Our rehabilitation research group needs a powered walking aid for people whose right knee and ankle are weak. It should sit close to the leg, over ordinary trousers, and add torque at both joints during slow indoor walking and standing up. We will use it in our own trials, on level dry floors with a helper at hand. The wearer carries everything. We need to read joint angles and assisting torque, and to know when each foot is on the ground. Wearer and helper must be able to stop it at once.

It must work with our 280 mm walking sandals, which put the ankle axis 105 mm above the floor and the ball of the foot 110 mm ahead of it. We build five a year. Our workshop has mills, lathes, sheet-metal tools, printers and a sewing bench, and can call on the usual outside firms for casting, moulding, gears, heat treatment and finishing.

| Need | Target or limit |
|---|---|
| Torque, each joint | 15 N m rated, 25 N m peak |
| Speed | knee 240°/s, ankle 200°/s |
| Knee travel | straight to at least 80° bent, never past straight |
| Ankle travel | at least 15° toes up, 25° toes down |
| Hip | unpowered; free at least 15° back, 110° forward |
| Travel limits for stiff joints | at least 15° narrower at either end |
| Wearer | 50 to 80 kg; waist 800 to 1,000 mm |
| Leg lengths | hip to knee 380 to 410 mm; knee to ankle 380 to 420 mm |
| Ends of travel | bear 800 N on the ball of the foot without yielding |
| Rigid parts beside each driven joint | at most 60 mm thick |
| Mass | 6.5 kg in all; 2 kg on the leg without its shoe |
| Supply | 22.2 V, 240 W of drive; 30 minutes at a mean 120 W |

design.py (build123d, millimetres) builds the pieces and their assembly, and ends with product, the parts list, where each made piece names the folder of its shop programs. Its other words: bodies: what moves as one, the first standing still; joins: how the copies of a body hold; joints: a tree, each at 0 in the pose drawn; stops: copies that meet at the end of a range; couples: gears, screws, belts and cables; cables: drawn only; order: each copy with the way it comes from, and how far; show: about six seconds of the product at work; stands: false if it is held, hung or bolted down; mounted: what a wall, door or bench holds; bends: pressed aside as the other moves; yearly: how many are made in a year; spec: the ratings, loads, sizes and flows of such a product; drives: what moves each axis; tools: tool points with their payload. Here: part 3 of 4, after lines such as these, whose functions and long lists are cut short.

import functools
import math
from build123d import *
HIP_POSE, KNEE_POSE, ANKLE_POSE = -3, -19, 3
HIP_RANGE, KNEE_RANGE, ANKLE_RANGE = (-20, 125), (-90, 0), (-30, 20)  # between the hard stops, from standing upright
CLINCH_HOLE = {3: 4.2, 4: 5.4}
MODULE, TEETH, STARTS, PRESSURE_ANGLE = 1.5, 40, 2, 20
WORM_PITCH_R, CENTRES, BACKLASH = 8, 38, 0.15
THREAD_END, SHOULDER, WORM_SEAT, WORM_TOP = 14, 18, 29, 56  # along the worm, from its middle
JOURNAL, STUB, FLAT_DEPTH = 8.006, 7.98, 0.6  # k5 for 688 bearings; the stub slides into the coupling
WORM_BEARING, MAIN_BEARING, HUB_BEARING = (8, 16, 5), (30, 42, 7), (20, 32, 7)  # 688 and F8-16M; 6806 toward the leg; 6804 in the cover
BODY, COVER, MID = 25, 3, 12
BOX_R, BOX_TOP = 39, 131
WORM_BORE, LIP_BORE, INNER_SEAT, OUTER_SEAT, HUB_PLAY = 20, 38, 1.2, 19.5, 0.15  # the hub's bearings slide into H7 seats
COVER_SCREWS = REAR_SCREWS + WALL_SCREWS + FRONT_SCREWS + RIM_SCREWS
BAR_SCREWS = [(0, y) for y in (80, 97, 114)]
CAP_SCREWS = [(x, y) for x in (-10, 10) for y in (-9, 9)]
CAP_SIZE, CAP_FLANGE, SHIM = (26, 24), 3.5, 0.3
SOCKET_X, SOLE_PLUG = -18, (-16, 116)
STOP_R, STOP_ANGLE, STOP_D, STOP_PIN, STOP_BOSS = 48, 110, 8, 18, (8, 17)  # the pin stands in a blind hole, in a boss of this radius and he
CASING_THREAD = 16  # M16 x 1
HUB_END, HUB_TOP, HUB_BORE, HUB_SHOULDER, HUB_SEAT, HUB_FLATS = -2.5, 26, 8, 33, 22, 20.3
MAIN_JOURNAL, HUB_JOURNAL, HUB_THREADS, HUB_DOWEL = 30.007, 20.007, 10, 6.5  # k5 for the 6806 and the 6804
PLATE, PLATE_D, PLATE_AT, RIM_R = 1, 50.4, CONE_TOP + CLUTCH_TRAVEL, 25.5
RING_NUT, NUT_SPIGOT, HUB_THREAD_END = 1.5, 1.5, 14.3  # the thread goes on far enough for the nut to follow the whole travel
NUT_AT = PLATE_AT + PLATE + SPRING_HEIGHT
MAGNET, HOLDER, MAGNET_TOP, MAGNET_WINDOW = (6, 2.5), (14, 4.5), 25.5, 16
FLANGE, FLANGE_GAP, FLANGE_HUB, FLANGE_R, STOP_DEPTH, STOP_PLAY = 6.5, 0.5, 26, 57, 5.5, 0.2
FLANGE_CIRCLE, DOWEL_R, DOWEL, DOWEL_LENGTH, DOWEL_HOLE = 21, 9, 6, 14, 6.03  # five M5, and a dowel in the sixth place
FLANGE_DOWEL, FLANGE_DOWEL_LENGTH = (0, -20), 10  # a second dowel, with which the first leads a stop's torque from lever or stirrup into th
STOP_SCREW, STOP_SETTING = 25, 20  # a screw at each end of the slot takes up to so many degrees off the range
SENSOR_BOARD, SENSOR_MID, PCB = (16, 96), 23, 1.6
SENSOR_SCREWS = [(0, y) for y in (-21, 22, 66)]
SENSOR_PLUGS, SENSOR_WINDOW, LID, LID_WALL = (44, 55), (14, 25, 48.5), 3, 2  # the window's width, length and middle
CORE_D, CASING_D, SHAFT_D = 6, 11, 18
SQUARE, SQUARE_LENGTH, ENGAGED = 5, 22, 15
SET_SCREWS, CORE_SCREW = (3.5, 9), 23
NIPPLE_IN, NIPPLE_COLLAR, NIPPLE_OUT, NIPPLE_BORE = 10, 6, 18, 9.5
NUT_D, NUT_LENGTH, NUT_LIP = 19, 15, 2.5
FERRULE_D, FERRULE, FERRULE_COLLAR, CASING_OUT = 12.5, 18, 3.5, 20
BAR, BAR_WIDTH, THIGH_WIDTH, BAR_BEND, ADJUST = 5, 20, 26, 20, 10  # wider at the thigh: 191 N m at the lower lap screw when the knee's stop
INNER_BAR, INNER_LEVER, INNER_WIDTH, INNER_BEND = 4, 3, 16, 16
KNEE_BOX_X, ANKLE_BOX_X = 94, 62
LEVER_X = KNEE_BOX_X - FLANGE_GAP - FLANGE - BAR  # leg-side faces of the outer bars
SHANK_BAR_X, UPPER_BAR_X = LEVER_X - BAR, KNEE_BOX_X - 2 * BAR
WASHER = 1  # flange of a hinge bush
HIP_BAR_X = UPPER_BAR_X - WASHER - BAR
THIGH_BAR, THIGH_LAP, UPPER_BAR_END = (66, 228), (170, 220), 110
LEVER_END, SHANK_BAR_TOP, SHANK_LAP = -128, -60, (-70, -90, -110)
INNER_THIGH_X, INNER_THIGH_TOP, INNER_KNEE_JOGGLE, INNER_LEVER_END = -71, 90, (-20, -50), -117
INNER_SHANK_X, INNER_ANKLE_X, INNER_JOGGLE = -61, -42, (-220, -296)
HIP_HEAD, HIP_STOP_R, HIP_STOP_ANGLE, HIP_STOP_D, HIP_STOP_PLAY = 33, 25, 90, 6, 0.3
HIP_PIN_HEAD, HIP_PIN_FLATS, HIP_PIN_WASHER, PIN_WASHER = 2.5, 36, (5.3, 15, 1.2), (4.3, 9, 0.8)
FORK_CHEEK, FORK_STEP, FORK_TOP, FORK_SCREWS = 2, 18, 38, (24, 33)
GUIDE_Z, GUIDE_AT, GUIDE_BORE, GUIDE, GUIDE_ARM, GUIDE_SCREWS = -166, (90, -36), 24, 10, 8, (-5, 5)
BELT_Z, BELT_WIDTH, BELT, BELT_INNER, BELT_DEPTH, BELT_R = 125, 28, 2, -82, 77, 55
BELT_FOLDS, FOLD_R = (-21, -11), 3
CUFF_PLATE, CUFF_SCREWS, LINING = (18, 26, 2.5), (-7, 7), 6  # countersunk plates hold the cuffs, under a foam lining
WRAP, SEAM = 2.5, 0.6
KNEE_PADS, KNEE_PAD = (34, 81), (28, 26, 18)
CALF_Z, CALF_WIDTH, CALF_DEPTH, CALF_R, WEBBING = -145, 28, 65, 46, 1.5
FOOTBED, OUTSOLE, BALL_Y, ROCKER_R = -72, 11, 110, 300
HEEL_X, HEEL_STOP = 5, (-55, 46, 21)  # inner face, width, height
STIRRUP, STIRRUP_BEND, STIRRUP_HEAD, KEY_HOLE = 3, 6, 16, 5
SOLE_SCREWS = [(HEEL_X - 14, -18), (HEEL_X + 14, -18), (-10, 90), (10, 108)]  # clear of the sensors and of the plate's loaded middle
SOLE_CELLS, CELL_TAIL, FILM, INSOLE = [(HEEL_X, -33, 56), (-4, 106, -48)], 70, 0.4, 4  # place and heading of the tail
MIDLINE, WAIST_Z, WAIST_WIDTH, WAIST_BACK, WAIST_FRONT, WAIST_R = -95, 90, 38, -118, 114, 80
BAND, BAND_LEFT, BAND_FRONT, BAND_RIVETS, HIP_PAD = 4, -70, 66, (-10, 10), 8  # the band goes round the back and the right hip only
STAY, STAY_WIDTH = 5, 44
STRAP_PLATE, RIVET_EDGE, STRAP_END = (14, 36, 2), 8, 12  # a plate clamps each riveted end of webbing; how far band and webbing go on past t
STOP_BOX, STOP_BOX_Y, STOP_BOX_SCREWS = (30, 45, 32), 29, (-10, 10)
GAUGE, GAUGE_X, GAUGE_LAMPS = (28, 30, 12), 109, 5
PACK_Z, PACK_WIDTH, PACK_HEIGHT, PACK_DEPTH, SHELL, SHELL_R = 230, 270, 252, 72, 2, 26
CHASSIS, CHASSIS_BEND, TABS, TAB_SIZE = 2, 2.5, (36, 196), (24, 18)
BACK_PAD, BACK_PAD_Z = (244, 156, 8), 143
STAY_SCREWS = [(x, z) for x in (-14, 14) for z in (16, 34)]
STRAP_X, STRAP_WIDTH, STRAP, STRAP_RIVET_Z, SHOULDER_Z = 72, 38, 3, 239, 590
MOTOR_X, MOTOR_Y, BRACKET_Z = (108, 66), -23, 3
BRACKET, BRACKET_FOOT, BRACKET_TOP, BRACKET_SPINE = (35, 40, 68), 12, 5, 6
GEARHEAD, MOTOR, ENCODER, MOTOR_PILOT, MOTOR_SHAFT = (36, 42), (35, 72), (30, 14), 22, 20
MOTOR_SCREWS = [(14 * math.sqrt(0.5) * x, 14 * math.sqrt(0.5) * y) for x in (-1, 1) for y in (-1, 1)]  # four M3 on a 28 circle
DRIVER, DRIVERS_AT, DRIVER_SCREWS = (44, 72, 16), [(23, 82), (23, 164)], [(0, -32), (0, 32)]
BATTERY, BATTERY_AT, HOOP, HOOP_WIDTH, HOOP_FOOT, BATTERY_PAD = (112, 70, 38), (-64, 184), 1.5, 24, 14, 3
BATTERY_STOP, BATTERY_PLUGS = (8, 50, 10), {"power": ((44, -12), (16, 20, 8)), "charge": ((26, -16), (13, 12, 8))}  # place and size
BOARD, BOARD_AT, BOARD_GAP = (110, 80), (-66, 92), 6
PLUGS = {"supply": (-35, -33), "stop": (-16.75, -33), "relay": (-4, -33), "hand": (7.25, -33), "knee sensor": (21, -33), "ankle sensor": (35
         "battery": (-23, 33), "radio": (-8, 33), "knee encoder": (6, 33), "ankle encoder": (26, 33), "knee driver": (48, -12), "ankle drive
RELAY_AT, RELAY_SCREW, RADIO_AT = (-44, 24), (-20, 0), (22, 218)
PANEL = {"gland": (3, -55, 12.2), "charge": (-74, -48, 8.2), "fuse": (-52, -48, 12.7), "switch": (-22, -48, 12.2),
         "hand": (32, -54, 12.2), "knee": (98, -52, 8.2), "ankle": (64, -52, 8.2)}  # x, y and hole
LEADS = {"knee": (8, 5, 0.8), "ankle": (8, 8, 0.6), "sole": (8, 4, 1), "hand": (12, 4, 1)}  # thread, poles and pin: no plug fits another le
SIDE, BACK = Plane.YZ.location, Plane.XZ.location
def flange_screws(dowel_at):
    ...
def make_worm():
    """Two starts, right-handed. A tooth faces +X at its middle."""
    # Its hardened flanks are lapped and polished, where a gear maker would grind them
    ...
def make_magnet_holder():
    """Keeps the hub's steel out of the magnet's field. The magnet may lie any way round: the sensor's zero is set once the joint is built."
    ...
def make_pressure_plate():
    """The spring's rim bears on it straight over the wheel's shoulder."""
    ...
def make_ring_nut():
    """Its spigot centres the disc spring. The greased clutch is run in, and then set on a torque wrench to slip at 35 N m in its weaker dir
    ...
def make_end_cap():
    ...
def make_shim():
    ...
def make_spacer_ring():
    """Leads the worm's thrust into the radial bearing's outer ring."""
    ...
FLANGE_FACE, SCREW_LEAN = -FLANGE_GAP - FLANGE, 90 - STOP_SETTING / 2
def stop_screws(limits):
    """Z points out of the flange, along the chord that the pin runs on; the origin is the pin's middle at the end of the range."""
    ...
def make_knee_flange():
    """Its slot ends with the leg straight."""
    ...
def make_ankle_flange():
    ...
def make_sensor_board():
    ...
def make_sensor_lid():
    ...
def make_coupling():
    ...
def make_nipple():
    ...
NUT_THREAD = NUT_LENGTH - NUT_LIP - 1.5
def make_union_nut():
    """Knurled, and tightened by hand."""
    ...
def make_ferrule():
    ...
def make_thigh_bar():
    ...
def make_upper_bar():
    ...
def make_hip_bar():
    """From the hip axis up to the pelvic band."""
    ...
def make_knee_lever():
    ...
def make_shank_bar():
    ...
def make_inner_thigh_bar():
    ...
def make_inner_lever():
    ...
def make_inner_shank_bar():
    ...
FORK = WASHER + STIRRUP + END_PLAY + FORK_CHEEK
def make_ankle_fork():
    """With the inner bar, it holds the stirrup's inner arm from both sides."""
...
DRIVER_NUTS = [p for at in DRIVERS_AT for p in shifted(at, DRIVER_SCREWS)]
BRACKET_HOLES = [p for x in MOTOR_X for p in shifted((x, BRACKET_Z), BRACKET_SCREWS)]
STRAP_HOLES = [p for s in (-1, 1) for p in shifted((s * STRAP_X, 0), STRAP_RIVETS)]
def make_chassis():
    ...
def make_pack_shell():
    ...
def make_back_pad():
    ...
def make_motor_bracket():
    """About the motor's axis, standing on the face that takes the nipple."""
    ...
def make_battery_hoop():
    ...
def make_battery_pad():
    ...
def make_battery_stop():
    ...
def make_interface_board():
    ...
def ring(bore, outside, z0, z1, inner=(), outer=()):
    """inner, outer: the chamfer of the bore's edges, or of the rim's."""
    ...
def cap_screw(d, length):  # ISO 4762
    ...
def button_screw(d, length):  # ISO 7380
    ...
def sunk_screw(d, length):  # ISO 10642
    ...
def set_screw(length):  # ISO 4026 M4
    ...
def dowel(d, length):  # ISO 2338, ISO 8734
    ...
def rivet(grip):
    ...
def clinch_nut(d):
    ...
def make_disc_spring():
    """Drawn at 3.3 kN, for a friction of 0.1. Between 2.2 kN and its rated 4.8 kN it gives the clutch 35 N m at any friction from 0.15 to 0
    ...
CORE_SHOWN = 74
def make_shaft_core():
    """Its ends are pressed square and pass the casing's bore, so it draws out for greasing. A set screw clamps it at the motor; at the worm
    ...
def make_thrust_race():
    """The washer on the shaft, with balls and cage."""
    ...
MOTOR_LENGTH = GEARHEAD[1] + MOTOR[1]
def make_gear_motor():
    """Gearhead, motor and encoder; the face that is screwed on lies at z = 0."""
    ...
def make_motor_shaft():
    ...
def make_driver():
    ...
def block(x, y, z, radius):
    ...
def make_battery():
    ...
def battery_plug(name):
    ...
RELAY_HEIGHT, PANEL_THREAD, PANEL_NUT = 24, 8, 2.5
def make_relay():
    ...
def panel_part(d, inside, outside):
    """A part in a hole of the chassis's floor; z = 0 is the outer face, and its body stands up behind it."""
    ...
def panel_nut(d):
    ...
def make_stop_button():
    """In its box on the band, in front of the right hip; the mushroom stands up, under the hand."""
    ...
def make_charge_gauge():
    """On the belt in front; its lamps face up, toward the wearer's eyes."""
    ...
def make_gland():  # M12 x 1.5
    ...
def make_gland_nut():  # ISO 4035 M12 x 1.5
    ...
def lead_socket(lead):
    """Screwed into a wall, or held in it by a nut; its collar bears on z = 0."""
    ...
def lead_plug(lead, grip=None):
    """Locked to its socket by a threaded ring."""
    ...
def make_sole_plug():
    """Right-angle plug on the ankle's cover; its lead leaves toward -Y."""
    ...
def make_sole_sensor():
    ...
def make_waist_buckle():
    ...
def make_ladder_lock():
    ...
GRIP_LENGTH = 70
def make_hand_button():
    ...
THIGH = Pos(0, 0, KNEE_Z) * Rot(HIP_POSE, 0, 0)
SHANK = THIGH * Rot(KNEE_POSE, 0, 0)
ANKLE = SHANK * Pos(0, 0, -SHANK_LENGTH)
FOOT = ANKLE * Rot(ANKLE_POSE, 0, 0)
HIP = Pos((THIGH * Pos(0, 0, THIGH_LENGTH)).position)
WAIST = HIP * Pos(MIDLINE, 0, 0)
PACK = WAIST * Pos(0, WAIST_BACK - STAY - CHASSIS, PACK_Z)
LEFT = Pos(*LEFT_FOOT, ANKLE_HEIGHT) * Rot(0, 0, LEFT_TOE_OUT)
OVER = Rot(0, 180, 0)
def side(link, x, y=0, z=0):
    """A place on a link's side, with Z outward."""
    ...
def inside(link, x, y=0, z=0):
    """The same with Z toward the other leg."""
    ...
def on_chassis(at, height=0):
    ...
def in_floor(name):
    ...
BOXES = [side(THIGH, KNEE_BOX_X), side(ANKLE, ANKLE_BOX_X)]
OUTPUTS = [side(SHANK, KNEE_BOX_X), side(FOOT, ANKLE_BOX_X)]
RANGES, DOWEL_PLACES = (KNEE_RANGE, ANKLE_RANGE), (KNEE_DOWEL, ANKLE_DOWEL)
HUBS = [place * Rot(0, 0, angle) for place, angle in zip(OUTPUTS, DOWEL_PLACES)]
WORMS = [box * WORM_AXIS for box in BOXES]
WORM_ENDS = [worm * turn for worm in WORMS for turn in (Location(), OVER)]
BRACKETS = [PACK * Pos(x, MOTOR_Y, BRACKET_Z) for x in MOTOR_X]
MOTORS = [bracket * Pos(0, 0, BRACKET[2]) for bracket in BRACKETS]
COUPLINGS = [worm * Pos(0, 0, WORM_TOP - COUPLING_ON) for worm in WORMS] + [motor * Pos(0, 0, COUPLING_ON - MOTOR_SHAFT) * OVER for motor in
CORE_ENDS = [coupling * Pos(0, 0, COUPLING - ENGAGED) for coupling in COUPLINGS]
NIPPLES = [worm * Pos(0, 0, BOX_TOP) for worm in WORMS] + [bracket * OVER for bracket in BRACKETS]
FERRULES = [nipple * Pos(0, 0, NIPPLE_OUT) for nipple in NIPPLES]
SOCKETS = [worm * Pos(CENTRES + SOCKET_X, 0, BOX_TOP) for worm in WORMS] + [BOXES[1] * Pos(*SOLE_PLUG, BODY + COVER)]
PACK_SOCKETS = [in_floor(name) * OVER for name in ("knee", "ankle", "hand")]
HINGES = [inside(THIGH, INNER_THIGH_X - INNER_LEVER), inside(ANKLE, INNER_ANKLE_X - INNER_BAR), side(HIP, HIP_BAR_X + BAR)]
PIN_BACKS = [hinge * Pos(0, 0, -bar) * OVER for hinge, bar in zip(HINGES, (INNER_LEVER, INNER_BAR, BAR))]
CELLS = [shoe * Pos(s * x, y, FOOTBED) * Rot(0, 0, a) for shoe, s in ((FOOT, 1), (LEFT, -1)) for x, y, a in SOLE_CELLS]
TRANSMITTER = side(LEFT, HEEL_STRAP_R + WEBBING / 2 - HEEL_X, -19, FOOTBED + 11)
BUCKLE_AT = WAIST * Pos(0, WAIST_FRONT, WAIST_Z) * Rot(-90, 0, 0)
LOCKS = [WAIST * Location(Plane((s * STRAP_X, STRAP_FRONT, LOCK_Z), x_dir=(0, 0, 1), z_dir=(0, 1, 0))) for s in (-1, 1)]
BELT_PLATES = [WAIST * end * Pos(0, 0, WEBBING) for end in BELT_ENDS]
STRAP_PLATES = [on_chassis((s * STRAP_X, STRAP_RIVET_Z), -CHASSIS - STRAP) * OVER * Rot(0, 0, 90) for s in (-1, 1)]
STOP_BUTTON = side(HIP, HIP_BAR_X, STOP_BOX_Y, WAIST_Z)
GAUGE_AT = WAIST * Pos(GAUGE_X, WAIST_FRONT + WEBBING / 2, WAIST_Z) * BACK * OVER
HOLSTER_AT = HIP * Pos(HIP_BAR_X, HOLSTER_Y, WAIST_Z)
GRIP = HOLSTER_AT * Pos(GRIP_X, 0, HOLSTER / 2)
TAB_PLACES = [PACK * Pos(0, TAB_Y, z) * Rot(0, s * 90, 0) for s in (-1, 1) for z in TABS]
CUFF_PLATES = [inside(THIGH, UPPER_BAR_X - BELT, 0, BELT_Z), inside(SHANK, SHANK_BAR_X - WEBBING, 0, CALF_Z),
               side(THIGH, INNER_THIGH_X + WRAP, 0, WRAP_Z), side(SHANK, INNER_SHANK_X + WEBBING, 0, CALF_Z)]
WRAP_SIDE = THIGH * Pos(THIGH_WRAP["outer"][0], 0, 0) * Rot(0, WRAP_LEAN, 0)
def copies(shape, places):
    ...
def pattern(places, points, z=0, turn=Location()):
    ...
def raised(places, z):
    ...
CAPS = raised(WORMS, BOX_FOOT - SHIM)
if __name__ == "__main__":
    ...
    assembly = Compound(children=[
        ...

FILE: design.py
        *copies(make_pressure_plate(), raised(HUBS, PLATE_AT)),  # Pressure plate
        *copies(make_disc_spring(), raised(OUTPUTS, PLATE_AT + PLATE)),  # Disc spring
        *copies(make_ring_nut(), raised(OUTPUTS, NUT_AT)),  # Ring nut
        *copies(make_magnet_holder(), raised(OUTPUTS, MAGNET_TOP - HOLDER[1])),  # Magnet holder
        *copies(ring(0, MAGNET[0], 0, MAGNET[1]), raised(OUTPUTS, MAGNET_TOP - MAGNET[1])),  # Sensor magnet
        *copies(make_worm(), WORMS),  # Worm
        *copies(make_thrust_race(), raised(WORM_ENDS, SHOULDER)),  # Thrust race
        *copies(ring(8.3, WORM_BEARING[1], 3.5, WORM_BEARING[2]), raised(WORM_ENDS, SHOULDER)),  # Thrust washer
        *copies(make_spacer_ring(), raised(WORM_ENDS, SHOULDER + WORM_BEARING[2])),  # Spacer ring
        *copies(ring(WORM_BEARING[0], 10.6, 0, WORM_BEARING[2], inner=[0.2]), raised(WORM_ENDS, WORM_SEAT - WORM_BEARING[2])),  # Worm bearing inner ring
        *copies(ring(11, WORM_BEARING[1], 0, WORM_BEARING[2], outer=[0.2]), raised(WORM_ENDS, WORM_SEAT - WORM_BEARING[2])),  # Worm bearing outer ring
        *copies(make_shim(), CAPS),  # Shim
        *copies(make_end_cap(), CAPS),  # End cap
        *copies(cap_screw(3, 10), pattern(CAPS, CAP_SCREWS, -CAP_FLANGE, OVER)),  # End cap screw
        *copies(make_sensor_board(), pattern(BOXES, [(0, 0)], BODY + COVER + PCB, OVER)),  # Sensor board
        *copies(make_sensor_lid(), raised(BOXES, BODY + COVER)),  # Sensor lid
        *copies(button_screw(2.5, 6), pattern(BOXES, SENSOR_SCREWS, BODY + COVER + LID)),  # Lid screw
        *copies(lead_socket("knee"), [SOCKETS[0], PACK_SOCKETS[0]]),  # Knee socket
        *copies(lead_plug("knee"), [SOCKETS[0], PACK_SOCKETS[0]]),  # Knee plug
        *copies(lead_socket("ankle"), [SOCKETS[1], PACK_SOCKETS[1]]),  # Ankle socket
        *copies(lead_plug("ankle"), [SOCKETS[1], PACK_SOCKETS[1]]),  # Ankle plug
        SOCKETS[2] * lead_socket("sole"),  # Sole socket-1
        SOCKETS[2] * make_sole_plug(),  # Sole plug-1
        PACK_SOCKETS[2] * lead_socket("hand"),  # Hand socket-1
        PACK_SOCKETS[2] * lead_plug("hand"),  # Hand plug-1
        OUTPUTS[0] * make_knee_flange(),  # Knee flange-1
        OUTPUTS[1] * make_ankle_flange(),  # Ankle flange-1
        *copies(set_screw(STOP_SCREW), raised([place * at for place, limits in zip(OUTPUTS, RANGES) for at in stop_screws(limits)], STOP_D / 2 + 0.1 + STOP_SCREW)),  # Stop screw
        *copies(dowel(DOWEL, DOWEL_LENGTH), pattern(HUBS, [(DOWEL_R, 0)], HUB_END + HUB_DOWEL, OVER)),  # Hub dowel
        *copies(dowel(DOWEL, FLANGE_DOWEL_LENGTH), pattern(OUTPUTS, [FLANGE_DOWEL], -FLANGE_GAP, OVER)),  # Flange dowel
        *copies(button_screw(5, 16), [p for hub, t in zip(HUBS, (BAR, STIRRUP)) for p in pattern([hub], flange_screws(0), FLANGE_FACE - t, OVER)]),  # Flange screw
        *copies(make_coupling(), COUPLINGS),  # Coupling
        *copies(set_screw(4), [c * Pos(0, -STUB / 2 + FLAT_DEPTH - 4, z) * Rot(90, 0, 0) for c in COUPLINGS for z in SET_SCREWS]),  # Coupling screw
        *copies(set_screw(4), [c * Pos(0, -SQUARE / 2 + 0.03 - 4, CORE_SCREW) * Rot(90, 0, 0) for c in COUPLINGS[2:]]),  # Core screw
        *copies(make_shaft_core(), CORE_ENDS),  # Shaft core
        *copies(make_nipple(), NIPPLES),  # Nipple
        *copies(make_ferrule(), FERRULES),  # Ferrule
        *copies(make_union_nut(), raised(FERRULES, FERRULE_COLLAR + NUT_LIP - NUT_LENGTH)),  # Union nut
        *copies(ring(CORE_D + 0.8, CASING_D, 4, CASING_OUT), FERRULES),  # Shaft casing
        *copies(ring(FERRULE_D - 0.4, SHAFT_D, FERRULE_COLLAR + NUT_LIP + 0.5, CASING_OUT), FERRULES),  # Bend guard
        side(THIGH, KNEE_BOX_X - BAR) * make_thigh_bar(),  # Thigh bar-1
        *copies(sunk_screw(5, 16), pattern(BOXES, BAR_SCREWS, -BAR, OVER)),  # Bar screw
        side(THIGH, UPPER_BAR_X) * make_upper_bar(),  # Upper bar-1
        *copies(cap_screw(5, 10), [side(THIGH, KNEE_BOX_X, 0, z) for z in THIGH_LAP] + [side(SHANK, LEVER_X + BAR, 0, z) for z in SHANK_LAP]),  # Lap screw
        side(SHANK, LEVER_X) * make_knee_lever(),  # Knee lever-1
        side(SHANK, 0) * make_shank_bar(),  # Shank bar-1
        SHANK * Pos(0, 0, GUIDE_Z) * make_shaft_guide(),  # Shaft guide-1
        *copies(button_screw(3, 12), [side(SHANK, SHANK_BAR_X + BAR + GUIDE_ARM, y, GUIDE_Z) for y in GUIDE_SCREWS]),  # Guide screw
        side(THIGH, INNER_THIGH_X - INNER_LEVER) * make_inner_thigh_bar(),  # Inner thigh bar-1
        side(SHANK, 0) * make_inner_lever(),  # Inner lever-1
        side(SHANK, 0) * make_inner_shank_bar(),  # Inner shank bar-1
        *copies(button_screw(4, 8), [inside(SHANK, INNER_SHANK_X - INNER_BAR - INNER_LEVER - 0.8, 0, z) for z in SHANK_LAP]),  # Inner lap screw
        *copies(ring(4.3, 9, 0, 0.8), [inside(SHANK, INNER_SHANK_X - INNER_BAR - INNER_LEVER, 0, z) for z in SHANK_LAP]),  # Lap washer
        side(ANKLE, INNER_ANKLE_X - INNER_BAR - FORK) * make_ankle_fork(),  # Ankle fork-1
        *copies(button_screw(4, 10), [side(ANKLE, INNER_ANKLE_X, 0, z) for z in FORK_SCREWS]),  # Fork screw
        HINGES[0] * make_knee_pin(),  # Knee pin-1
        HINGES[1] * make_hinge_pin(),  # Hinge pin-1
        HINGES[2] * make_hip_pin(),  # Hip pin-1
        *copies(make_hinge_bush(), HINGES[:2]),  # Hinge bush
        HINGES[2] * make_hip_bush(),  # Hip bush-1
        HINGES[2] * Pos(0, 0, WASHER + BAR) * make_hip_washer(),  # Hip washer-1
        *copies(ring(*PIN_WASHER[:2], 0, PIN_WASHER[2]), PIN_BACKS[:2]),  # Pin washer
        PIN_BACKS[2] * ring(*HIP_PIN_WASHER[:2], 0, HIP_PIN_WASHER[2]),  # Hip pin washer-1
        PIN_BACKS[0] * Pos(0, 0, PIN_WASHER[2]) * button_screw(4, 10),  # Knee pin screw-1
        PIN_BACKS[1] * Pos(0, 0, PIN_WASHER[2]) * button_screw(4, 12),  # Hinge pin screw-1
        PIN_BACKS[2] * Pos(0, 0, HIP_PIN_WASHER[2]) * button_screw(5, 16),  # Hip pin screw-1
        THIGH * make_thigh_belt(),  # Thigh belt-1
        THIGH * Pos(sum(BELT_FOLDS) / 2, -BELT_DEPTH - FOLD_R, BELT_Z) * BACK * make_belt_loop(),  # Belt loop-1
        *copies(make_cuff_plate(), CUFF_PLATES),  # Cuff plate
        *copies(sunk_screw(3, 8), pattern(CUFF_PLATES, [(0, y) for y in CUFF_SCREWS], CUFF_PLATE[2])),  # Cuff screw
        THIGH * make_belt_pad(),  # Belt pad-1
        THIGH * make_thigh_wrap(),  # Thigh wrap-1
        THIGH * make_thigh_cross_strap(),  # Thigh cross strap-1
        THIGH * make_strap_pad(),  # Strap pad-1
        THIGH * make_thigh_tab(),  # Thigh tab-1
        SHANK * make_shank_wrap(),  # Shank wrap-1
        SHANK * make_shank_cross_strap(),  # Shank cross strap-1
        SHANK * make_shank_tab(),  # Shank tab-1
        *copies(make_knee_pad(), [side(WRAP_SIDE, layers * WRAP, 0, z) for layers, z in zip((2, 1), KNEE_PADS)]),  # Knee pad
        SHANK * make_calf_band(),  # Calf band-1
        SHANK * make_calf_tab(),  # Calf tab-1
        SHANK * make_inner_calf_pad(),  # Inner calf pad-1
        SHANK * make_outer_calf_pad(),  # Outer calf pad-1
        SHANK * make_calf_tongue(),  # Calf tongue-1
        FOOT * make_stirrup(),  # Stirrup-1
        *copies(sunk_screw(3, 12), pattern([FOOT], SOLE_SCREWS, FOOTBED)),  # Sole screw
        FOOT * make_right_outsole(),  # Right outsole-1
        FOOT * make_right_midsole(),  # Right midsole-1
        FOOT * make_right_upper(),  # Right upper-1
        LEFT * make_left_outsole(),  # Left outsole-1
        LEFT * make_left_midsole(),  # Left midsole-1
        LEFT * make_left_upper(),  # Left upper-1

        *copies(make_sole_sensor(), CELLS),  # Sole sensor
        *copies(make_insole(), [FOOT * Pos(0, 0, FOOTBED), LEFT * Pos(0, 0, FOOTBED + INSOLE) * OVER]),  # Insole
        LEFT * Pos(-HEEL_X, 0, FOOTBED + 2) * make_heel_strap(),  # Heel strap-1
        TRANSMITTER * block(26, 32, 13, 5),  # Transmitter-1
        side(HIP, HIP_BAR_X) * make_hip_bar(),  # Hip bar-1
        side(HIP, HIP_BAR_X, 0, HIP_STOP_R) * dowel(HIP_STOP_D, 10),  # Hip stop pin-1
        WAIST * make_pelvic_band(),  # Pelvic band-1
        *copies(rivet(BAR + BAND), [side(HIP, HIP_BAR_X + BAR, 0, WAIST_Z + z) for z in BAND_RIVETS]),  # Hip rivet
        WAIST * make_hip_pad(),  # Hip pad-1
        WAIST * make_waist_belt(),  # Waist belt-1
        WAIST * make_cinch_belt(),  # Cinch belt-1
        *copies(make_strap_plate(), BELT_PLATES + STRAP_PLATES),  # Strap plate
        *copies(rivet(BAND + WEBBING + STRAP_PLATE[2]), pattern(BELT_PLATES, [(0, y) for y in BAND_RIVETS], STRAP_PLATE[2])),  # Belt rivet
        BUCKLE_AT * make_waist_buckle(),  # Waist buckle-1
        WAIST * Pos(0, WAIST_BACK, 0) * BACK * make_back_stay(),  # Back stay-1
        *copies(rivet(BAND + STAY), pattern([WAIST * Pos(0, WAIST_BACK, 0) * BACK], STAY_RIVETS, STAY)),  # Stay rivet
        *copies(button_screw(4, 10), [on_chassis(at, -CHASSIS - STAY) * OVER for at in STAY_SCREWS]),  # Stay screw
        *copies(clinch_nut(4), map(on_chassis, STAY_SCREWS)),  # Stay nut
        *copies(make_shoulder_strap(), [WAIST * Pos(s * STRAP_X, 0, 0) for s in (-1, 1)]),  # Shoulder strap
        *copies(make_lower_strap(), [WAIST * Pos(s * STRAP_X, 0, 0) for s in (-1, 1)]),  # Lower strap
        *copies(make_ladder_lock(), LOCKS),  # Ladder lock
        *copies(rivet(CHASSIS + STRAP + STRAP_PLATE[2]), map(on_chassis, STRAP_HOLES)),  # Strap rivet
        STOP_BUTTON * make_stop_button(),  # Stop button-1
        *copies(button_screw(3, 10), [inside(HIP, HIP_BAR_X - BAND, y, z) for y, z in BUTTON_SCREWS]),  # Button screw
        GAUGE_AT * make_charge_gauge(),  # Charge gauge-1
        HOLSTER_AT * make_holster(),  # Holster-1
        *copies(button_screw(3, 10), [inside(HIP, HIP_BAR_X - BAND, y, z) for y, z in HOLSTER_SCREWS]),  # Holster screw
        GRIP * make_hand_button(),  # Hand button-1
        PACK * make_chassis(),  # Chassis-1
        on_chassis((0, BACK_PAD_Z), -CHASSIS) * OVER * make_back_pad(),  # Back pad-1
        *copies(clinch_nut(3), [on_chassis(at, -CHASSIS) * OVER for at in BATTERY_NUTS + RELAY_NUT + DRIVER_NUTS]),  # Chassis nut
        *copies(clinch_nut(3), pattern(TAB_PLACES, [(0, 0)], CHASSIS_HALF - CHASSIS, OVER)),  # Tab nut
        *copies(ring(3, CLINCH_HOLE[3], 0, CHASSIS + BOARD_GAP), [on_chassis(at, -CHASSIS) for at in BOARD_POSTS]),  # Standoff
        *copies(make_battery_stop(), map(on_chassis, BATTERY_STOPS)),  # Battery stop
        *copies(make_motor_bracket(), BRACKETS),  # Motor bracket
        *copies(button_screw(4, 8), [on_chassis(at, -CHASSIS) * OVER for at in BRACKET_HOLES]),  # Bracket screw
        *copies(make_gear_motor(), MOTORS),  # Gear motor
        *copies(make_motor_shaft(), MOTORS),  # Motor shaft
        *copies(cap_screw(3, 10), pattern(MOTORS, MOTOR_SCREWS, -BRACKET_TOP, OVER)),  # Motor screw
        *copies(make_driver(), map(on_chassis, DRIVERS_AT)),  # Servo driver
        *copies(button_screw(3, 8), [on_chassis(at, 3) for at in DRIVER_NUTS]),  # Driver screw
        on_chassis(BATTERY_AT) * make_battery(),  # Battery-1
        on_chassis(BATTERY_AT, BATTERY[2]) * battery_plug("power"),  # Power plug-1
        on_chassis(BATTERY_AT, BATTERY[2]) * battery_plug("charge"),  # Charge plug-1
        on_chassis(BATTERY_AT, BATTERY[2]) * make_battery_pad(),  # Battery pad-1
        on_chassis(BATTERY_AT) * make_battery_hoop(),  # Battery hoop-1
        on_chassis(RELAY_AT) * make_relay(),  # Power relay-1
        *copies(button_screw(3, 6), [*[on_chassis(at, HOOP) for at in BATTERY_NUTS], on_chassis(RELAY_NUT[0], 2)]),  # Hoop screw
        on_chassis(BOARD_AT, BOARD_GAP) * make_interface_board(),  # Interface board-1
        *copies(button_screw(3, 6), [on_chassis(at, BOARD_GAP + PCB) for at in BOARD_POSTS]),  # Board screw
        on_chassis(RADIO_AT) * block(34, 22, 9, 2),  # Receiver-1
        in_floor("gland") * OVER * make_gland(),  # Gland-1
        in_floor("gland") * Pos(0, 0, CHASSIS) * make_gland_nut(),  # Gland nut-1
        in_floor("switch") * panel_part(12, 26, [(4, -18, -6), (12, -6, -2.5), (16, -2.5, 0)]),  # Main switch-1
        in_floor("fuse") * panel_part(12.5, 44, [(12, -10, -2), (16, -2, 0)]),  # Fuse holder-1
        in_floor("charge") * panel_part(8, 14, [(11, -2, 0)]),  # Charge socket-1
        in_floor("hand") * panel_nut(12),  # Hand socket nut-1
        in_floor("switch") * panel_nut(12),  # Switch nut-1
        in_floor("fuse") * panel_nut(12.5),  # Fuse nut-1
        *copies(panel_nut(8), map(in_floor, ("knee", "ankle", "charge"))),  # Socket nut
        PACK * make_pack_shell(),  # Pack shell-1
        *copies(button_screw(3, 6), raised(TAB_PLACES, PACK_WIDTH / 2)),  # Shell screw
    ])


# ---------------------------------------------------------------- The product
def point(frame, at):
    return [round(v, 3) for v in (frame * Pos(*at)).position]


def way(frame, direction):
    return [round(v, 6) for v in ((frame * Pos(*direction)).position - frame.position).normalized()]


def some(piece, *numbers):
    return [f"{piece}-{n}" for n in numbers]


def share(piece, count, k):
    """The copies that belong to drive k (0: knee, 1: ankle), where each has count of them."""
    return some(piece, *range(k * count + 1, (k + 1) * count + 1))


def made(material, finish, *names, **words):
    return {name: {"folder": name.lower().replace(" ", "_"), "material": material, "finish": finish, **words} for name in names}


def bought(what, *names, **words):
    return {name: {"bought": what, **words} for name in names}


def thread(d, pitch, start, end, male=False):
    return {"male": male, "d": d, "pitch": pitch, "from": list(start), "to": list(end)}


ALUMINIUM, SHEET, STAINLESS = "aluminium 6061-T6", "aluminium 5052-H32", "stainless steel 304"
PALE, BLACK_CLOTH = "anodised aluminium", "#161616 fabric"
PIECES = {
    **made(ALUMINIUM, PALE, "Gearbox body", threads=[thread(CASING_THREAD, 1, (-CENTRES, BOX_TOP, MID), (-CENTRES, BOX_TOP - NIPPLE_IN - 1.5, MID))]),
    **made(ALUMINIUM, PALE, "Motor bracket", threads=[thread(CASING_THREAD, 1, (0, 0, 0), (0, 0, BRACKET_FOOT))]),
    **made(ALUMINIUM, PALE, "Knee cover", "Ankle cover", "End cap", "Hip bar", "Shank bar", "Inner thigh bar", "Inner lever",
           "Inner shank bar", "Ankle fork", "Back stay", "Cuff plate"),
    **made("aluminium 7075-T6", PALE, "Knee flange", "Ankle flange", "Thigh bar", "Upper bar", "Knee lever"),
    **made("aluminium 7075-T6", PALE, "Nipple", threads=[thread(CASING_THREAD, 1, (0, 0, a), (0, 0, b), True) for a, b in ((-NIPPLE_IN, -2), (NIPPLE_COLLAR + 2, NIPPLE_OUT))]),
    **made(SHEET, "aluminium", "Chassis", "Battery hoop"),
    **made(SHEET, PALE, "Pelvic band", "Strap plate"),
    **made("case-hardening steel 16MnCr5", "steel", "Worm"),
    **made("phosphor bronze", "bronze", "Worm wheel", "Hinge bush", "Hip bush", "Hip washer"),
    **made(ALUMINIUM, "aluminium", "Magnet holder"),
    **made("alloy steel 42CrMo4", "blackened steel", "Hub", threads=[thread(HUB_SEAT, 0.75, (0, 0, HUB_THREAD_END), (0, 0, OUTER_SEAT), True)]),
    **made("alloy steel 42CrMo4", "blackened steel", "Ring nut", threads=[thread(HUB_SEAT, 0.75, (0, 0, -NUT_SPIGOT), (0, 0, RING_NUT))]),
    **made("steel C45", "blackened steel", "Coupling"),
    **made("stainless steel 303", "stainless steel", "Knee pin", "Hinge pin", "Hip pin"),
    **made("brass C360", "nickel", "Union nut", threads=[thread(CASING_THREAD, 1, (0, 0, 0), (0, 0, NUT_THREAD))]),
    **made("mild steel S235", "blackened steel", "Ferrule"),
    **made("spring steel", "steel", "Pressure plate", "Spacer ring"),
    **made("stainless steel 420", "stainless steel", "Stirrup"),
    **made(STAINLESS, "stainless steel", "Belt loop"),
    **made(STAINLESS, "stainless steel", "Shim"),
    **made("acetal (POM)", "white plastic", "Sensor lid"),
    **made("acetal (POM)", "black plastic", "Shaft guide", "Holster"),
    **made("PA12", "dark grey plastic", "Pack shell"),
    **made("PP", "#e6ded0 plastic", "Calf tongue"),
    **made("FR4", "green plastic", "Sensor board", "Interface board"),
    **made("leather", "#1d1a17 fabric", "Thigh belt"),
    **made("fabric", BLACK_CLOTH, "Thigh wrap", "Thigh cross strap", "Shank wrap", "Shank cross strap", "Thigh tab", "Shank tab", "Waist belt", "Cinch belt", "Shoulder strap",
           "Lower strap", "Heel strap"),
    **made("fabric", "#ebe4d6 fabric", "Calf band", "Calf tab"),
    **made("foam", "#ddd3bd foam", "Inner calf pad", "Outer calf pad"),
    **made("foam", "#161616 foam", "Knee pad", "Belt pad", "Strap pad", "Hip pad", "Back pad", "Battery pad", "Battery stop", "Insole"),
    **bought("ISO4762 M3x8", "Cover screw", finish="blackened steel"),
    **bought("ISO4762 M3x10", "End cap screw", "Motor screw", finish="blackened steel"),
    **bought("ISO4762 M5x10", "Lap screw"),
    **bought("ISO7380 M2.5x6", "Lid screw", finish="blackened steel"),
    **bought("ISO7380 M3x6", "Hoop screw", "Board screw", "Shell screw"),
    **bought("ISO7380 M3x8", "Driver screw"),
    **bought("ISO7380 M3x10", "Holster screw", "Button screw"),
    **bought("ISO7380 M3x12", "Guide screw"),
    **bought("ISO7380 M4x8", "Inner lap screw", "Bracket screw"),
    **bought("ISO7380 M4x10", "Fork screw", "Knee pin screw", "Stay screw"),
    **bought("ISO7380 M4x12", "Hinge pin screw"),
    **bought("ISO7380 M5x16", "Flange screw", "Hip pin screw"),
    **bought("ISO10642 M3x8", "Cuff screw"),
    **bought("ISO10642 M3x12", "Sole screw"),
    **bought("ISO10642 M5x16", "Bar screw"),
    **bought("ISO4026 M4x4", "Coupling screw", "Core screw"),
    **bought("ISO4026 M4x25", "Stop screw"),  # with a nylon patch, which keeps it as set for the wearer
    **bought("ISO7089 M4", "Lap washer", "Pin washer"),
    **bought("large washer ISO 7093 M5, 5.3 x 15 x 1.2", "Hip pin washer", finish="stainless steel", material=STAINLESS, grams=1.5),
    **bought("ISO2338 3x8", "Cover dowel"),
    **bought("ISO2338 6x10", "Hip stop pin", "Flange dowel"),
    **bought("ISO2338 8x18", "Stop pin"),
    **bought("ISO2338 6x14", "Hub dowel"),
    **bought("RIVET 4x7", "Strap rivet"),
    **bought("RIVET 4x7.5", "Belt rivet"),
    **bought("RIVET 4x9", "Stay rivet", "Hip rivet"),
    **bought("CLINCH M3", "Chassis nut", "Tab nut"),
    **bought("CLINCH M4", "Stay nut"),
    **bought("STANDOFF M3x8", "Standoff"),
    **bought("GLAND M12", "Gland"),
    **bought("ISO4035 M12x1.5", "Gland nut"),
    **bought("MAGNET 6x2.5", "Sensor magnet"),  # magnetised across its diameter
    **bought("BEARING 688", "Worm bearing inner ring", "Worm bearing outer ring"),
    **bought("BEARING 6804", "Hub bearing inner ring", "Hub bearing outer ring"),  # sealed; static rating 2.3 kN
    **bought("ball bearing 6806-2RS, 30 x 42 x 7, static rating 2.9 kN", "Main bearing inner ring", finish="steel", material="bearing steel 100Cr6", grams=9),
    **bought("ball bearing 6806-2RS, 30 x 42 x 7, static rating 2.9 kN", "Main bearing outer ring", finish="steel", material="bearing steel 100Cr6", grams=16),
    **bought("thrust ball bearing F8-16M, 8 x 16 x 5", "Thrust race", "Thrust washer", finish="steel", material="bearing steel 100Cr6", grams=2),
    **bought("disc spring DIN 2093 B50, 50 x 25.4 x 2, free height 3.4", "Disc spring", finish="blackened steel", material="spring steel", grams=23),
    **bought("flexible shaft core 6 mm, wound piano wire, two-way, 2.5 N m, ends pressed to a 5 mm square", "Shaft core", finish="steel", material="spring steel", grams=14),
    **bought("flexible shaft casing 11 mm, flat-wire spiral with jacket", "Shaft casing", finish="black rubber", material="spring steel", grams=6),
    **bought("rubber sleeve 12 x 18", "Bend guard", finish="black rubber", material="rubber", grams=3),
    **bought("DC servo gear motor 18 V 120 W 8000 rpm, planetary gearhead 10:1, encoder 500 lines", "Gear motor", finish="blackened steel", material="mild steel S235", grams=600,
             threads=[thread(3, 0.5, (x, y, 0), (x, y, 7)) for x, y in MOTOR_SCREWS]),
    **bought("DC servo gear motor 18 V 120 W 8000 rpm, planetary gearhead 10:1, encoder 500 lines", "Motor shaft", finish="steel", material="steel C45", grams=20),
    **bought("four-quadrant servo driver 10 to 50 V, 15 A peak, current control", "Servo driver", finish="blue plastic", material="ABS", grams=60),
    **bought("lithium-ion battery pack 6S2P 22.2 V 4.4 Ah 20 A, with protection board and thermistor", "Battery", finish="blue plastic", material="PVC", grams=580),
    **bought("right-angle plug XT60, keyed, 2 poles, 30 A", "Power plug", finish="yellow plastic", material="PA6", grams=5),
    **bought("right-angle plug, keyed, 4 poles at 2.5 pitch, 3 A", "Charge plug", finish="white plastic", material="PA6", grams=1),
    **bought("power relay, coil 24 V 0.9 W, contact 30 A", "Power relay", finish="black plastic", material="PA6", grams=30),
    **bought("latching stop button in a box, two normally closed contacts, 24 V 1 A", "Stop button", finish="red plastic", material="PA6", grams=45,
             threads=[thread(3, 0.5, (0, y, 0), (0, y, 8)) for y in STOP_BOX_SCREWS]),
    **bought("battery charge gauge for 6 lithium-ion cells, five lamps in a case, 30 V 20 mA", "Charge gauge", finish="dark grey plastic", material="ABS", grams=10),
    **bought("toggle switch 30 V 20 A", "Main switch", finish="chrome", material="PA6", grams=20),
    **bought("panel fuse holder 6.3 x 32 with 20 A fuse", "Fuse holder", finish="black plastic", material="PA6", grams=12),
    **bought("charge socket 5.5 x 2.1, 30 V 3 A", "Charge socket", finish="nickel", material="brass C360", grams=5),
    **bought("three-position hold-to-run hand button, off when let go or clenched, two contacts, 24 V 1 A", "Hand button", finish="dark grey plastic", material="ABS", grams=35),
    **bought("film pressure sensor 18 mm, self-adhesive", "Sole sensor", finish="#b58a3c plastic", material="PET", grams=0.5, flexible=True),
    **bought("foot switch transmitter 2.4 GHz with its own cell, two inputs", "Transmitter", finish="dark grey plastic", material="ABS", grams=15),
    **bought("radio receiver 2.4 GHz 5 V, serial output", "Receiver", finish="black plastic", material="ABS", grams=8),
    **bought("side-release buckle with a ladder at one end, 38 mm", "Waist buckle", finish="black plastic", material="acetal (POM)", grams=22),
    **bought("ladder lock, 38 mm", "Ladder lock", finish="black plastic", material="acetal (POM)", grams=7),
}
for shoe in ("Right", "Left"):  # a shoemaker cuts the right midsole's recess, sets four M3 inserts in it, and cements the outer straps back onto the sole plate
    sandal = f"{shoe.lower()} walking sandal, 280 mm"
    PIECES |= {**bought(sandal, f"{shoe} outsole", finish="#2b2622 rubber", material="rubber", grams=130),
               **bought(sandal, f"{shoe} midsole", finish="#8c8650 plastic", material="foam", grams=90),
               **bought(sandal, f"{shoe} upper", finish="#3d3835 fabric", material="fabric", grams=80)}
for lead, (d, count, _) in LEADS.items():
    PIECES |= {**bought(f"M{d} socket, keyed, {count} poles", f"{lead.title()} socket", finish="nickel", material="brass C360", grams=d * d / 16,
                        threads=[thread(d, 1, (0, 0, 0), (0, 0, -PANEL_THREAD), True), thread(d, 1, (0, 0, 2), (0, 0, 8), True)]),
               **bought(f"M{d} plug, keyed, {count} poles, screw-locking", f"{lead.title()} plug", finish="black plastic", material="PA6", grams=d * d / 16,
                        threads=[thread(d, 1, (0, 0, 2.5), (0, 0, 8))])}
PIECES["Sole plug"] |= {"bought": "M8 right-angle plug, keyed, 4 poles, screw-locking", "finish": "nickel", "grams": 7}
for nut, d, parts in (("Hand socket nut", 12, []), ("Switch nut", 12, ["Main switch"]), ("Fuse nut", 12.5, ["Fuse holder"]), ("Socket nut", 8, ["Charge socket"])):
    PIECES |= bought(f"panel nut M{d} x 1", nut, finish="nickel", material="brass C360", grams=d / 8, threads=[thread(d, 1, (0, 0, CHASSIS), (0, 0, CHASSIS + PANEL_NUT))])
    for part in parts:
        PIECES[part]["threads"] = [thread(d, 1, (0, 0, 0), (0, 0, PANEL_THREAD), True)]
PIECES["Right midsole"]["threads"] = [thread(3, 0.5, (x, y, FOOTBED - STIRRUP), (x, y, FOOTBED - 13)) for x, y in SOLE_SCREWS]


DRIVEN = ("knee", "ankle")


def own(piece, k, n=1):
    """The knee's or the ankle's piece of a kind."""
    return f"{DRIVEN[k].title()} {piece}-{n}"


def housing(k):
    counts = {"Gearbox body": 1, "Cover screw": len(COVER_SCREWS), "Cover dowel": 2, "Stop pin": 1, "Main bearing outer ring": 1, "Hub bearing outer ring": 1, "Thrust washer": 2,
              "Spacer ring": 2, "Worm bearing outer ring": 2, "Shim": 1, "End cap": 1, "End cap screw": 4, "Sensor board": 1, "Sensor lid": 1, "Lid screw": 3,
              "Nipple": 1, "Ferrule": 1, "Union nut": 1, "Shaft casing": 1, "Bend guard": 1, "Bar screw": 3}
    return [copy for piece, count in counts.items() for copy in share(piece, count, k)] + [own(piece, k) for piece in ("cover", "socket", "plug")]


def output(k):
    # The wheel turns with the hub only until the clutch slips, at 35 to 41 N m
    counts = {"Hub": 1, "Hub dowel": 1, "Main bearing inner ring": 1, "Hub bearing inner ring": 1, "Worm wheel": 1, "Pressure plate": 1, "Disc spring": 1, "Ring nut": 1,
              "Magnet holder": 1, "Sensor magnet": 1, "Flange screw": 5, "Flange dowel": 1, "Stop screw": 2}
    return [copy for piece, count in counts.items() for copy in share(piece, count, k)] + [own("flange", k)]


def shaft_end(n):
    return [f"Coupling-{n}", *share("Coupling screw", 2, n - 1), f"Shaft core-{n}"]


# The left shoe moves with the wearer's other foot, and only the radio links it to the rest; it counts with the pack
LEFT_SHOE = ["Left outsole-1", "Left midsole-1", "Left upper-1", "Sole sensor-3", "Sole sensor-4", "Insole-2", "Heel strap-1", "Transmitter-1"]
BODIES = {
    "pack": ["Chassis-1"],
    "thigh": [*housing(0), "Thigh bar-1", "Upper bar-1", "Hip bush-1", "Hip washer-1", *some("Lap screw", 1, 2), "Thigh belt-1", "Belt loop-1", "Belt pad-1", "Thigh wrap-1",
              "Thigh cross strap-1", "Strap pad-1", "Thigh tab-1", *some("Knee pad", 1, 2), "Inner thigh bar-1", *some("Cuff plate", 1, 3), *some("Cuff screw", 1, 2, 5, 6), "Knee pin-1", "Pin washer-1",
              "Knee pin screw-1"],
    "shank": [*output(0), *housing(1), "Sole socket-1", "Sole plug-1", "Knee lever-1", "Shank bar-1", *some("Lap screw", 3, 4, 5), "Shaft guide-1", *some("Guide screw", 1, 2),
              "Inner lever-1", "Hinge bush-1", "Inner shank bar-1", *some("Inner lap screw", 1, 2, 3), *some("Lap washer", 1, 2, 3), "Ankle fork-1", *some("Fork screw", 1, 2),
              "Hinge pin-1", "Pin washer-2", "Hinge pin screw-1", "Shank wrap-1", "Shank cross strap-1", "Shank tab-1", "Calf band-1", "Calf tab-1", "Inner calf pad-1", "Outer calf pad-1",
              "Calf tongue-1", *some("Cuff plate", 2, 4), *some("Cuff screw", 3, 4, 7, 8)],
    "foot": [*output(1), "Stirrup-1", "Hinge bush-2", *some("Sole screw", 1, 2, 3, 4), "Right outsole-1", "Right midsole-1", "Right upper-1", *some("Sole sensor", 1, 2), "Insole-1"],
    **{f"{name} worm": [f"Worm-{k + 1}", *share("Thrust race", 2, k), *share("Worm bearing inner ring", 2, k), *shaft_end(k + 1)] for k, name in enumerate(DRIVEN)},
    **{f"{name} motor": [f"Motor shaft-{k + 1}", f"Core screw-{k + 1}", *shaft_end(k + 3)] for k, name in enumerate(DRIVEN)},
}


def joined(how, pieces, to):
    return [[piece, to, how] for piece in pieces]


# Ring nuts, nipples, set screws and all screws on the leg have threadlocker, and covers and end caps liquid gasket; neither is listed
JOINS = [
    *[join for k in (0, 1) for join in (
        *joined("press", [*share("Cover dowel", 2, k), f"Stop pin-{k + 1}"], f"Gearbox body-{k + 1}"),
        *joined("press", [f"{piece}-{k + 1}" for piece in ("Main bearing inner ring", "Hub bearing inner ring", "Hub dowel")], f"Hub-{k + 1}"),
        *joined("press", share("Worm bearing inner ring", 2, k), f"Worm-{k + 1}"), [f"Flange dowel-{k + 1}", own("flange", k), "press"],
        [f"Magnet holder-{k + 1}", f"Hub-{k + 1}", "glue"], [f"Sensor magnet-{k + 1}", f"Magnet holder-{k + 1}", "glue"])],
    *[[f"Ferrule-{n}", f"Shaft casing-{n}", "crimp"] for n in (1, 2, 3, 4)],
    *[[f"Bend guard-{n}", f"Ferrule-{n}", "press"] for n in (1, 2, 3, 4)],
    *joined("press", ["Power plug-1", "Charge plug-1"], "Battery-1"),
    ["Hinge bush-1", "Inner lever-1", "press"], ["Hinge bush-2", "Stirrup-1", "press"], ["Hip bush-1", "Upper bar-1", "press"], ["Hip stop pin-1", "Hip bar-1", "press"],
    ["Thigh wrap-1", "Thigh cross strap-1", "sew"], ["Shank wrap-1", "Shank cross strap-1", "sew"],
    ["Thigh tab-1", "Thigh cross strap-1", "sew"], ["Shank tab-1", "Shank cross strap-1", "sew"],
    *joined("sew", ["Calf tab-1", "Calf tongue-1"], "Calf band-1"), *joined("glue", ["Inner calf pad-1", "Outer calf pad-1"], "Calf band-1"),
    ["Belt pad-1", "Thigh belt-1", "glue"], ["Strap pad-1", "Thigh cross strap-1", "glue"],
    ["Shank cross strap-1", "Inner shank bar-1", "glue"], ["Knee pad-2", "Thigh bar-1", "glue"],  # self-adhesive hook tape
    ["Knee pad-1", "Thigh cross strap-1", "glue"], ["Knee pad-2", "Thigh wrap-1", "glue"],
    ["Sole sensor-1", "Stirrup-1", "glue"], ["Sole sensor-2", "Stirrup-1", "glue"], ["Insole-1", "Right midsole-1", "glue"],
    *joined("glue", ["Sole sensor-3", "Sole sensor-4", "Insole-2"], "Left midsole-1"), ["Heel strap-1", "Left upper-1", "sew"], ["Transmitter-1", "Heel strap-1", "glue"],
    *joined("press", [*some("Chassis nut", *range(1, 8)), *some("Tab nut", 1, 2, 3, 4), *some("Stay nut", 1, 2, 3, 4), *some("Standoff", 1, 2, 3, 4)], "Chassis-1"),
    *joined("glue", ["Back pad-1", "Receiver-1", *some("Battery stop", 1, 2)], "Chassis-1"), ["Battery pad-1", "Battery hoop-1", "glue"], ["Hip pad-1", "Pelvic band-1", "glue"],
    ["Charge gauge-1", "Waist belt-1", "glue"],
    *[[f"Shoulder strap-{n}", f"Ladder lock-{n}", "sew"] for n in (1, 2)],  # round the lock's upper bar
    ["Hand button-1", "Holster-1", "rests"],
]


def hinge(name, on, moves, frame, axis, **words):
    return {"name": name, "type": "hinge", "on": on, "moves": moves, "at": point(frame, (0, 0, 0)), "axis": way(frame, axis), **words}


JOINTS = [
    # The hip is a free hinge: the wearer's leg moves it, holds it and lifts the foot
    hinge("hip", "pack", "thigh", side(HIP, UPPER_BAR_X), (0, 0, 1), range=[a - HIP_POSE for a in HIP_RANGE], holds_by="load", lifted=True),
    hinge("knee", "thigh", "shank", BOXES[0], (0, 0, 1), range=[a - KNEE_POSE for a in KNEE_RANGE]),
    hinge("ankle", "shank", "foot", BOXES[1], (0, 0, 1), range=[a - ANKLE_POSE for a in ANKLE_RANGE]),
    *[hinge(f"{name} worm", on, f"{name} worm", worm, (0, 0, 1)) for name, on, worm in zip(DRIVEN, ("thigh", "shank"), WORMS)],
    *[hinge(f"{name} motor", "pack", f"{name} motor", motor, (0, 0, 1)) for name, motor in zip(DRIVEN, MOTORS)],
]
COUPLES = [couple for k, name in enumerate(DRIVEN) for couple in (
    {"follows": f"{name} worm", "drive": name, "ratio": TEETH / STARTS, "between": [f"Worm-{k + 1}", f"Worm wheel-{k + 1}"]},
    {"follows": f"{name} motor", "drive": f"{name} worm", "ratio": 1, "cable": True})]  # the core is twisted, not pulled, and winds up under torque


def station(body, frame, at, direction):
    return [body, point(frame, at), way(frame, direction)]


def laid(body, frame, corners, radius):
    """Stations along straight runs, whose corners are rounded."""
    points = [Vector(*c) for c in corners]
    ways = [(b - a).normalized() for a, b in zip(points, points[1:])]
    stops = [(points[0], ways[0])]
    for corner, before, after in zip(points[1:], ways, ways[1:]):
        reach = radius * math.tan(math.radians(before.get_angle(after)) / 2)
        stops += [(corner - before * reach, before), (corner + after * reach, after)]
    stops = [stop for stop, last in zip(stops, [None, *stops]) if last is None or (stop[0] - last[0]).dot(stop[1]) > 1]
    if (points[-1] - stops[-1][0]).dot(ways[-1]) < 1:
        stops.pop()
    return [station(body, frame, at, direction) for at, direction in [*stops, (points[-1], ways[-1])]]


def cable(d, colour, stations):
    return {"d": d, "finish": f"{colour} rubber", "through": stations}


def wire(d, colour, *corners):
    return cable(d, colour, laid("pack", PACK, corners, 3.8 * d))


def at_plug(name, depth):
    """The last two corners of a lead that ends in a plug of the interface board."""
    x, z = shifted(BOARD_AT, [PLUGS[name]])[0]
    return (x, -depth, z), (x, -BOARD_GAP - PCB - 7, z)


def at_driver(k, x, z, depth):
    x, z = shifted(DRIVERS_AT[k], [(x, z)])[0]
    return (x, -depth, z), (x, -DRIVER[2], z)


def at_panel(name, top, height, aside=0):
    x, y, _ = PANEL[name]
    return (x + aside, y, top - CHASSIS), (x + aside, y, height)


def at_relay(x, z, depth):
    x, z = shifted(RELAY_AT, [(x, z)])[0]
    return (x, -depth, z), (x, -RELAY_HEIGHT, z)


def from_battery(name, aside, down):
    """The first two corners of a lead from one of the battery's plugs."""
    at, size = BATTERY_PLUGS[name]
    x, y, z = BATTERY_AT[0] + at[0], -BATTERY[2] - size[2] / 2, BATTERY_AT[1] + at[1] - size[1] / 2
    return (x + aside, y, z), (x + aside, y, z - down)


MOTOR_TOP, CASING_END = BRACKET_Z + BRACKET[2] + MOTOR_LENGTH, NIPPLE_OUT + CASING_OUT
# The casings are 560 and 1030 long between their guards. The tallest setting of the bars needs 530 and 995, with the leg straight and raised; no bend is tighter than 100
SHAFT_WAYS = [  # body, frame, place and heading
    [("pack", HIP, (27, -188, 94), (0.37, -0.59, -0.72)), ("pack", HIP, (94, -221, 17), (0.67, 0.07, -0.74)), ("pack", HIP, (149, -167, -64), (0.18, 0.77, -0.61)),
     ("thigh", THIGH, (134, -75, 269), (-0.38, 0.66, -0.65))],
    [("pack", HIP, (15, -139, 71), (0.57, 0.28, -0.77)), ("pack", HIP, (89, -65, -12), (0.48, 0.72, -0.49)), ("thigh", THIGH, (138, 41, 321), (0.24, 0.75, -0.61)),
     ("thigh", THIGH, (157, 108, 212), (0.02, 0.15, -0.99)), ("thigh", THIGH, (151, 77, 85), (-0.07, -0.54, -0.84)), ("shank", SHANK, (139, -2, -19), (-0.15, -0.38, -0.91)),
     ("shank", SHANK, (GUIDE_AT[0], -CENTRES, GUIDE_Z), (-0.39, -0.02, -0.92))]]


def down_the_leg(k, start, end, beside=0):
    """beside: how far a lead lies from its casing's middle. It starts behind the casing and goes half round it, on the side away from the leg."""
    between = []
    for n, (body, frame, at, heading) in enumerate(SHAFT_WAYS[k]):
        aside = Vector(1, 0, 0).cross(Vector(*heading)).normalized().rotate(Axis((0, 0, 0), heading), 180 - 180 * n / (len(SHAFT_WAYS[k]) - 1))
        between.append(station(body, frame, Vector(*at) + aside * beside, heading))
    return [station(start[0], start[1], (0, 0, start[2]), (0, 0, 1)), *between, station(end[0], end[1], (0, 0, end[2]), (0, 0, -1))]


def casing(k):
    return down_the_leg(k, ("pack", NIPPLES[k + 2], CASING_END), (("thigh", "shank")[k], NIPPLES[k], CASING_END))


def core(k):
    """Runs in its casing, from one squared end to the other."""
    return [station(f"{DRIVEN[k]} motor", CORE_ENDS[k + 2], (0, 0, CORE_SHOWN), (0, 0, 1)), *casing(k), station(f"{DRIVEN[k]} worm", CORE_ENDS[k], (0, 0, CORE_SHOWN), (0, 0, -1))]


def stop_lead():
    """From the button's box back along the band, and up through the gland."""
    x, y, low = WAIST_HALF + 8, WAIST_BACK - 8, WAIST_Z - 18
    gland = (WAIST.inverse() * in_floor("gland")).position
    return laid("pack", WAIST, [(x, STOP_BOX_Y - STOP_BOX[0] / 2, low), (x, y + 52, low), (x - 52, y, low), (gland.X + 40, y, low), (gland.X, gland.Y, gland.Z - 60), tuple(gland)], 30)


def gauge_lead():
    """From the gauge round the belt, and into the stop button's box."""
    x, y, z = WAIST_HALF + 9, WAIST_FRONT + GAUGE[2] / 2, WAIST_Z
    return laid("pack", WAIST, [(GAUGE_X + GAUGE[0] / 2, y, z), (x, y, z), (x, STOP_BOX_Y + STOP_BOX[0] / 2, z)], 50)


PLUG_TOP = BODY + COVER - 4.3

# Supply and stop circuit
#   22.2 V, 18 A peak: battery > its plug > 20 A fuse > main switch > power relay > both servo drivers, 11 A each > motors (red and black, 1.5 mm2)
#   22.2 V, 0.3 A: main switch > interface board, on 1.5 mm2 too, as far as the board's own 1 A fuse
#   charging, 2 A: socket > the board's 3 A fuse and blocking diode > the battery's protection board, so that the socket is dead from inside
#   5 V, 0.5 A: the board's regulator > microcomputer, counters, motor encoders, angle sensors, sole sensors, receiver (grey leads)
#   first stop channel, 40 mA: board > stop button > hand button > relay coil > the board's transistor, so that either button or the watchdog cuts both drives
#   second stop channel, 5 V: microcomputer > the second contacts of both buttons > both drivers' enable
#   drivers' bus: charged through 47 ohms before the relay closes, and measured, so that a welded relay bars the next start; a diode leads braking current back to the battery
#   each driver: set current and direction from the board, and its current monitor back; there is no brake and no fan
#   knee angle: 3 cores along the knee's shaft; ankle angle and sole sensors: 5 cores along the ankle's; the left sole reports by radio
#   each gearbox's socket also carries its sensor's SCL and SDA. Through them zero, span and a 10 to 90% output are burnt in, 5 degrees outside the joint's two stops,
#     so that a true angle is 0.5 to 4.5 V without a jump; an open lead reads under 0.3 V or over 4.7, a fault
#   warning, 30 mA: board > stop button's box > charge gauge on the belt; the board's sounder beeps under 21.6 V and when a clutch slips, and sounds for 5 s before the
#     support is faded out at 20.4 V or on a sensor's fault; it sounds without the microcomputer if the relay drops while the hand button is held
# The sensor leads are tied to the casings, the stop button's and the gauge's to band and belt, the sole leads taped to the ankle cover, and the hand button's lead runs in a 10 mm sleeve;
CABLES = [
    *[cable(SHAFT_D, "black", casing(k)) for k in (0, 1)],
    *[{"d": CORE_D, "finish": "steel", "through": core(k)} for k in (0, 1)],
    *[cable(4, "black", down_the_leg(k, ("pack", PACK_SOCKETS[k], 28), (body, SOCKETS[k], 28), (SHAFT_D + 4) / 2)) for k, body in enumerate(("thigh", "shank"))],
    cable(10, "black", [station("pack", PACK_SOCKETS[2], (0, 0, 28), (0, 0, 1)), *[station("pack", HIP, at, heading) for at, heading in (
        ((10, -182, 30), (0.6, 0, -0.8)), ((122, -160, -114), (0.45, 0.1, -0.9)), ((144, -152, -160), (0.4, 0.2, -0.9)), ((168, -120, -191), (0.55, 0.83, 0)),
        ((186, -86, -155), (0.15, 0.2, 1)), ((187, -68, -100), (-0.15, 0.3, 1)))], station("pack", GRIP, (0, 0, -GRIP_LENGTH), (0, 0, 1))]),
    cable(4, "yellow", stop_lead() + laid("pack", PACK, [*at_panel("gland", PANEL_THREAD, 59), *at_plug("stop", 62)], 15)),
    cable(2.5, "black", gauge_lead()),
    # Each socket's pigtail is plugged to the sensor board, with slack to lift the board off
    *[cable(2, "grey", laid(body, box, [(0, SENSOR_PLUGS[0], PLUG_TOP), (0, SENSOR_PLUGS[0], 5), (0, 56, 5), (-16, 68, 5), (-16, 98, 5), (SOCKET_X, 110, MID), (SOCKET_X, BOX_TOP - 8, MID)], 7.5))
      for body, box in zip(("thigh", "shank"), BOXES)],
    cable(1.5, "grey", laid("shank", BOXES[1], [(*SOLE_PLUG, BODY + COVER - 8), (*SOLE_PLUG, 14.5), (-10, 100, 14.5), (-14, 66, 8), (0, SENSOR_PLUGS[1], 8), (0, SENSOR_PLUGS[1], PLUG_TOP)], 5)),
    *[cable(2, "black", [station("shank", SOCKETS[2], (aside, -16, 6.5), (0, -1, 0)), station("shank", BOXES[1], (-18 + aside, 84, BODY + COVER + 6), (0.3, -1, 0)),
                         station("shank", BOXES[1], (20 + aside, 56, BODY + COVER + 5), (1, -0.4, -0.2)), station("shank", BOXES[1], (76 + aside, 10, MID), (0, -1, -0.4)),
                         station("foot", cell, (CELL_TAIL + 7, 0, 7 + FILM), (0, 0, -1)), station("foot", cell, (CELL_TAIL, 0, FILM), (-1, 0, 0))]) for cell, aside in zip(CELLS, (-1, 1))],

    *[cable(2, "black", [station("pack", cell, (CELL_TAIL, 0, FILM), (1, 0, 0)), station("pack", cell, (CELL_TAIL + 9, 0, 9 + FILM), (0, 0, 1)),
                         station("pack", TRANSMITTER, (13, high, 7), (-1, 0, 0))]) for cell, high in zip(CELLS[2:], (2, 7))],
    wire(2.6, "red", *from_battery("power", -3.6, 30), *at_panel("fuse", 44, 70)[::-1]),
    wire(2.6, "red", (PANEL["fuse"][0] + 6, PANEL["fuse"][1], 20), (PANEL["switch"][0] - 5.75, PANEL["switch"][1], 20)),
    wire(2.6, "red", *at_panel("switch", 26, 46, -3), (-42, -36, 46), *at_relay(2, -6, 36)),
    wire(2.6, "red", *at_relay(9, -6, 35)[::-1], (3, -35, 18), *at_driver(0, -19, -16, 35)),
    wire(2.6, "red", *at_driver(0, -15, -16, 28)[::-1], *at_driver(1, -15, -16, 28)),
    wire(2.6, "black", *from_battery("power", 3.6, 24), *at_driver(0, -19, 2, 42)),
    wire(2.6, "black", *at_driver(1, -15, -6, 33)[::-1], *at_driver(0, -15, -6, 33)),
    wire(2.6, "red", *at_panel("switch", 26, 56, 3), *at_plug("supply", 40)),
    wire(2.6, "black", *at_driver(0, -19, -6, 36)[::-1], *at_plug("supply", 36)),
    wire(2.6, "red", *at_relay(9, 2, 58)[::-1], *at_plug("supply", 58)),
    wire(2.5, "black", *at_panel("charge", 14, 100), *at_plug("charge", 48)),
    wire(3, "grey", *from_battery("charge", 0, 18), *at_plug("battery", 42)),
    wire(2.2, "yellow", *at_relay(-8, 7, 34)[::-1], *at_plug("relay", 34)),
    wire(2.5, "yellow", *at_panel("hand", PANEL_THREAD, 38), *at_plug("hand", 46)),
    *[wire(2.5, "grey", *at_panel(name, PANEL_THREAD, 40 + 4 * k), *at_plug(f"{name} sensor", 56 + 4 * k)) for k, name in enumerate(DRIVEN)],
    *[wire(2.5, "grey", *at_driver(k, -17, 12, 44)[::-1], *at_plug(f"{name} driver", 44)) for k, name in enumerate(DRIVEN)],
    *[wire(2.6, colour, *at_driver(k, 17, z, 52 + 4 * k)[::-1], (MOTOR_X[k] + x - 12, -52 - 4 * k, MOTOR_TOP + 24), (MOTOR_X[k] + x, MOTOR_Y - 13, MOTOR_TOP + 24),
           (MOTOR_X[k] + x, MOTOR_Y - 13, MOTOR_TOP + 5)) for k in (0, 1) for colour, x, z in (("red", -8, 10), ("black", 8, 0))],
    *[wire(2.5, "grey", (x, MOTOR_Y + 4, MOTOR_TOP + ENCODER[1]), (x, MOTOR_Y + 4, 232 - 4 * k), (10, -52 - 4 * k, 232 - 4 * k), *at_plug(f"{name} encoder", 52 + 4 * k))
      for k, (name, x) in enumerate(zip(DRIVEN, MOTOR_X))],
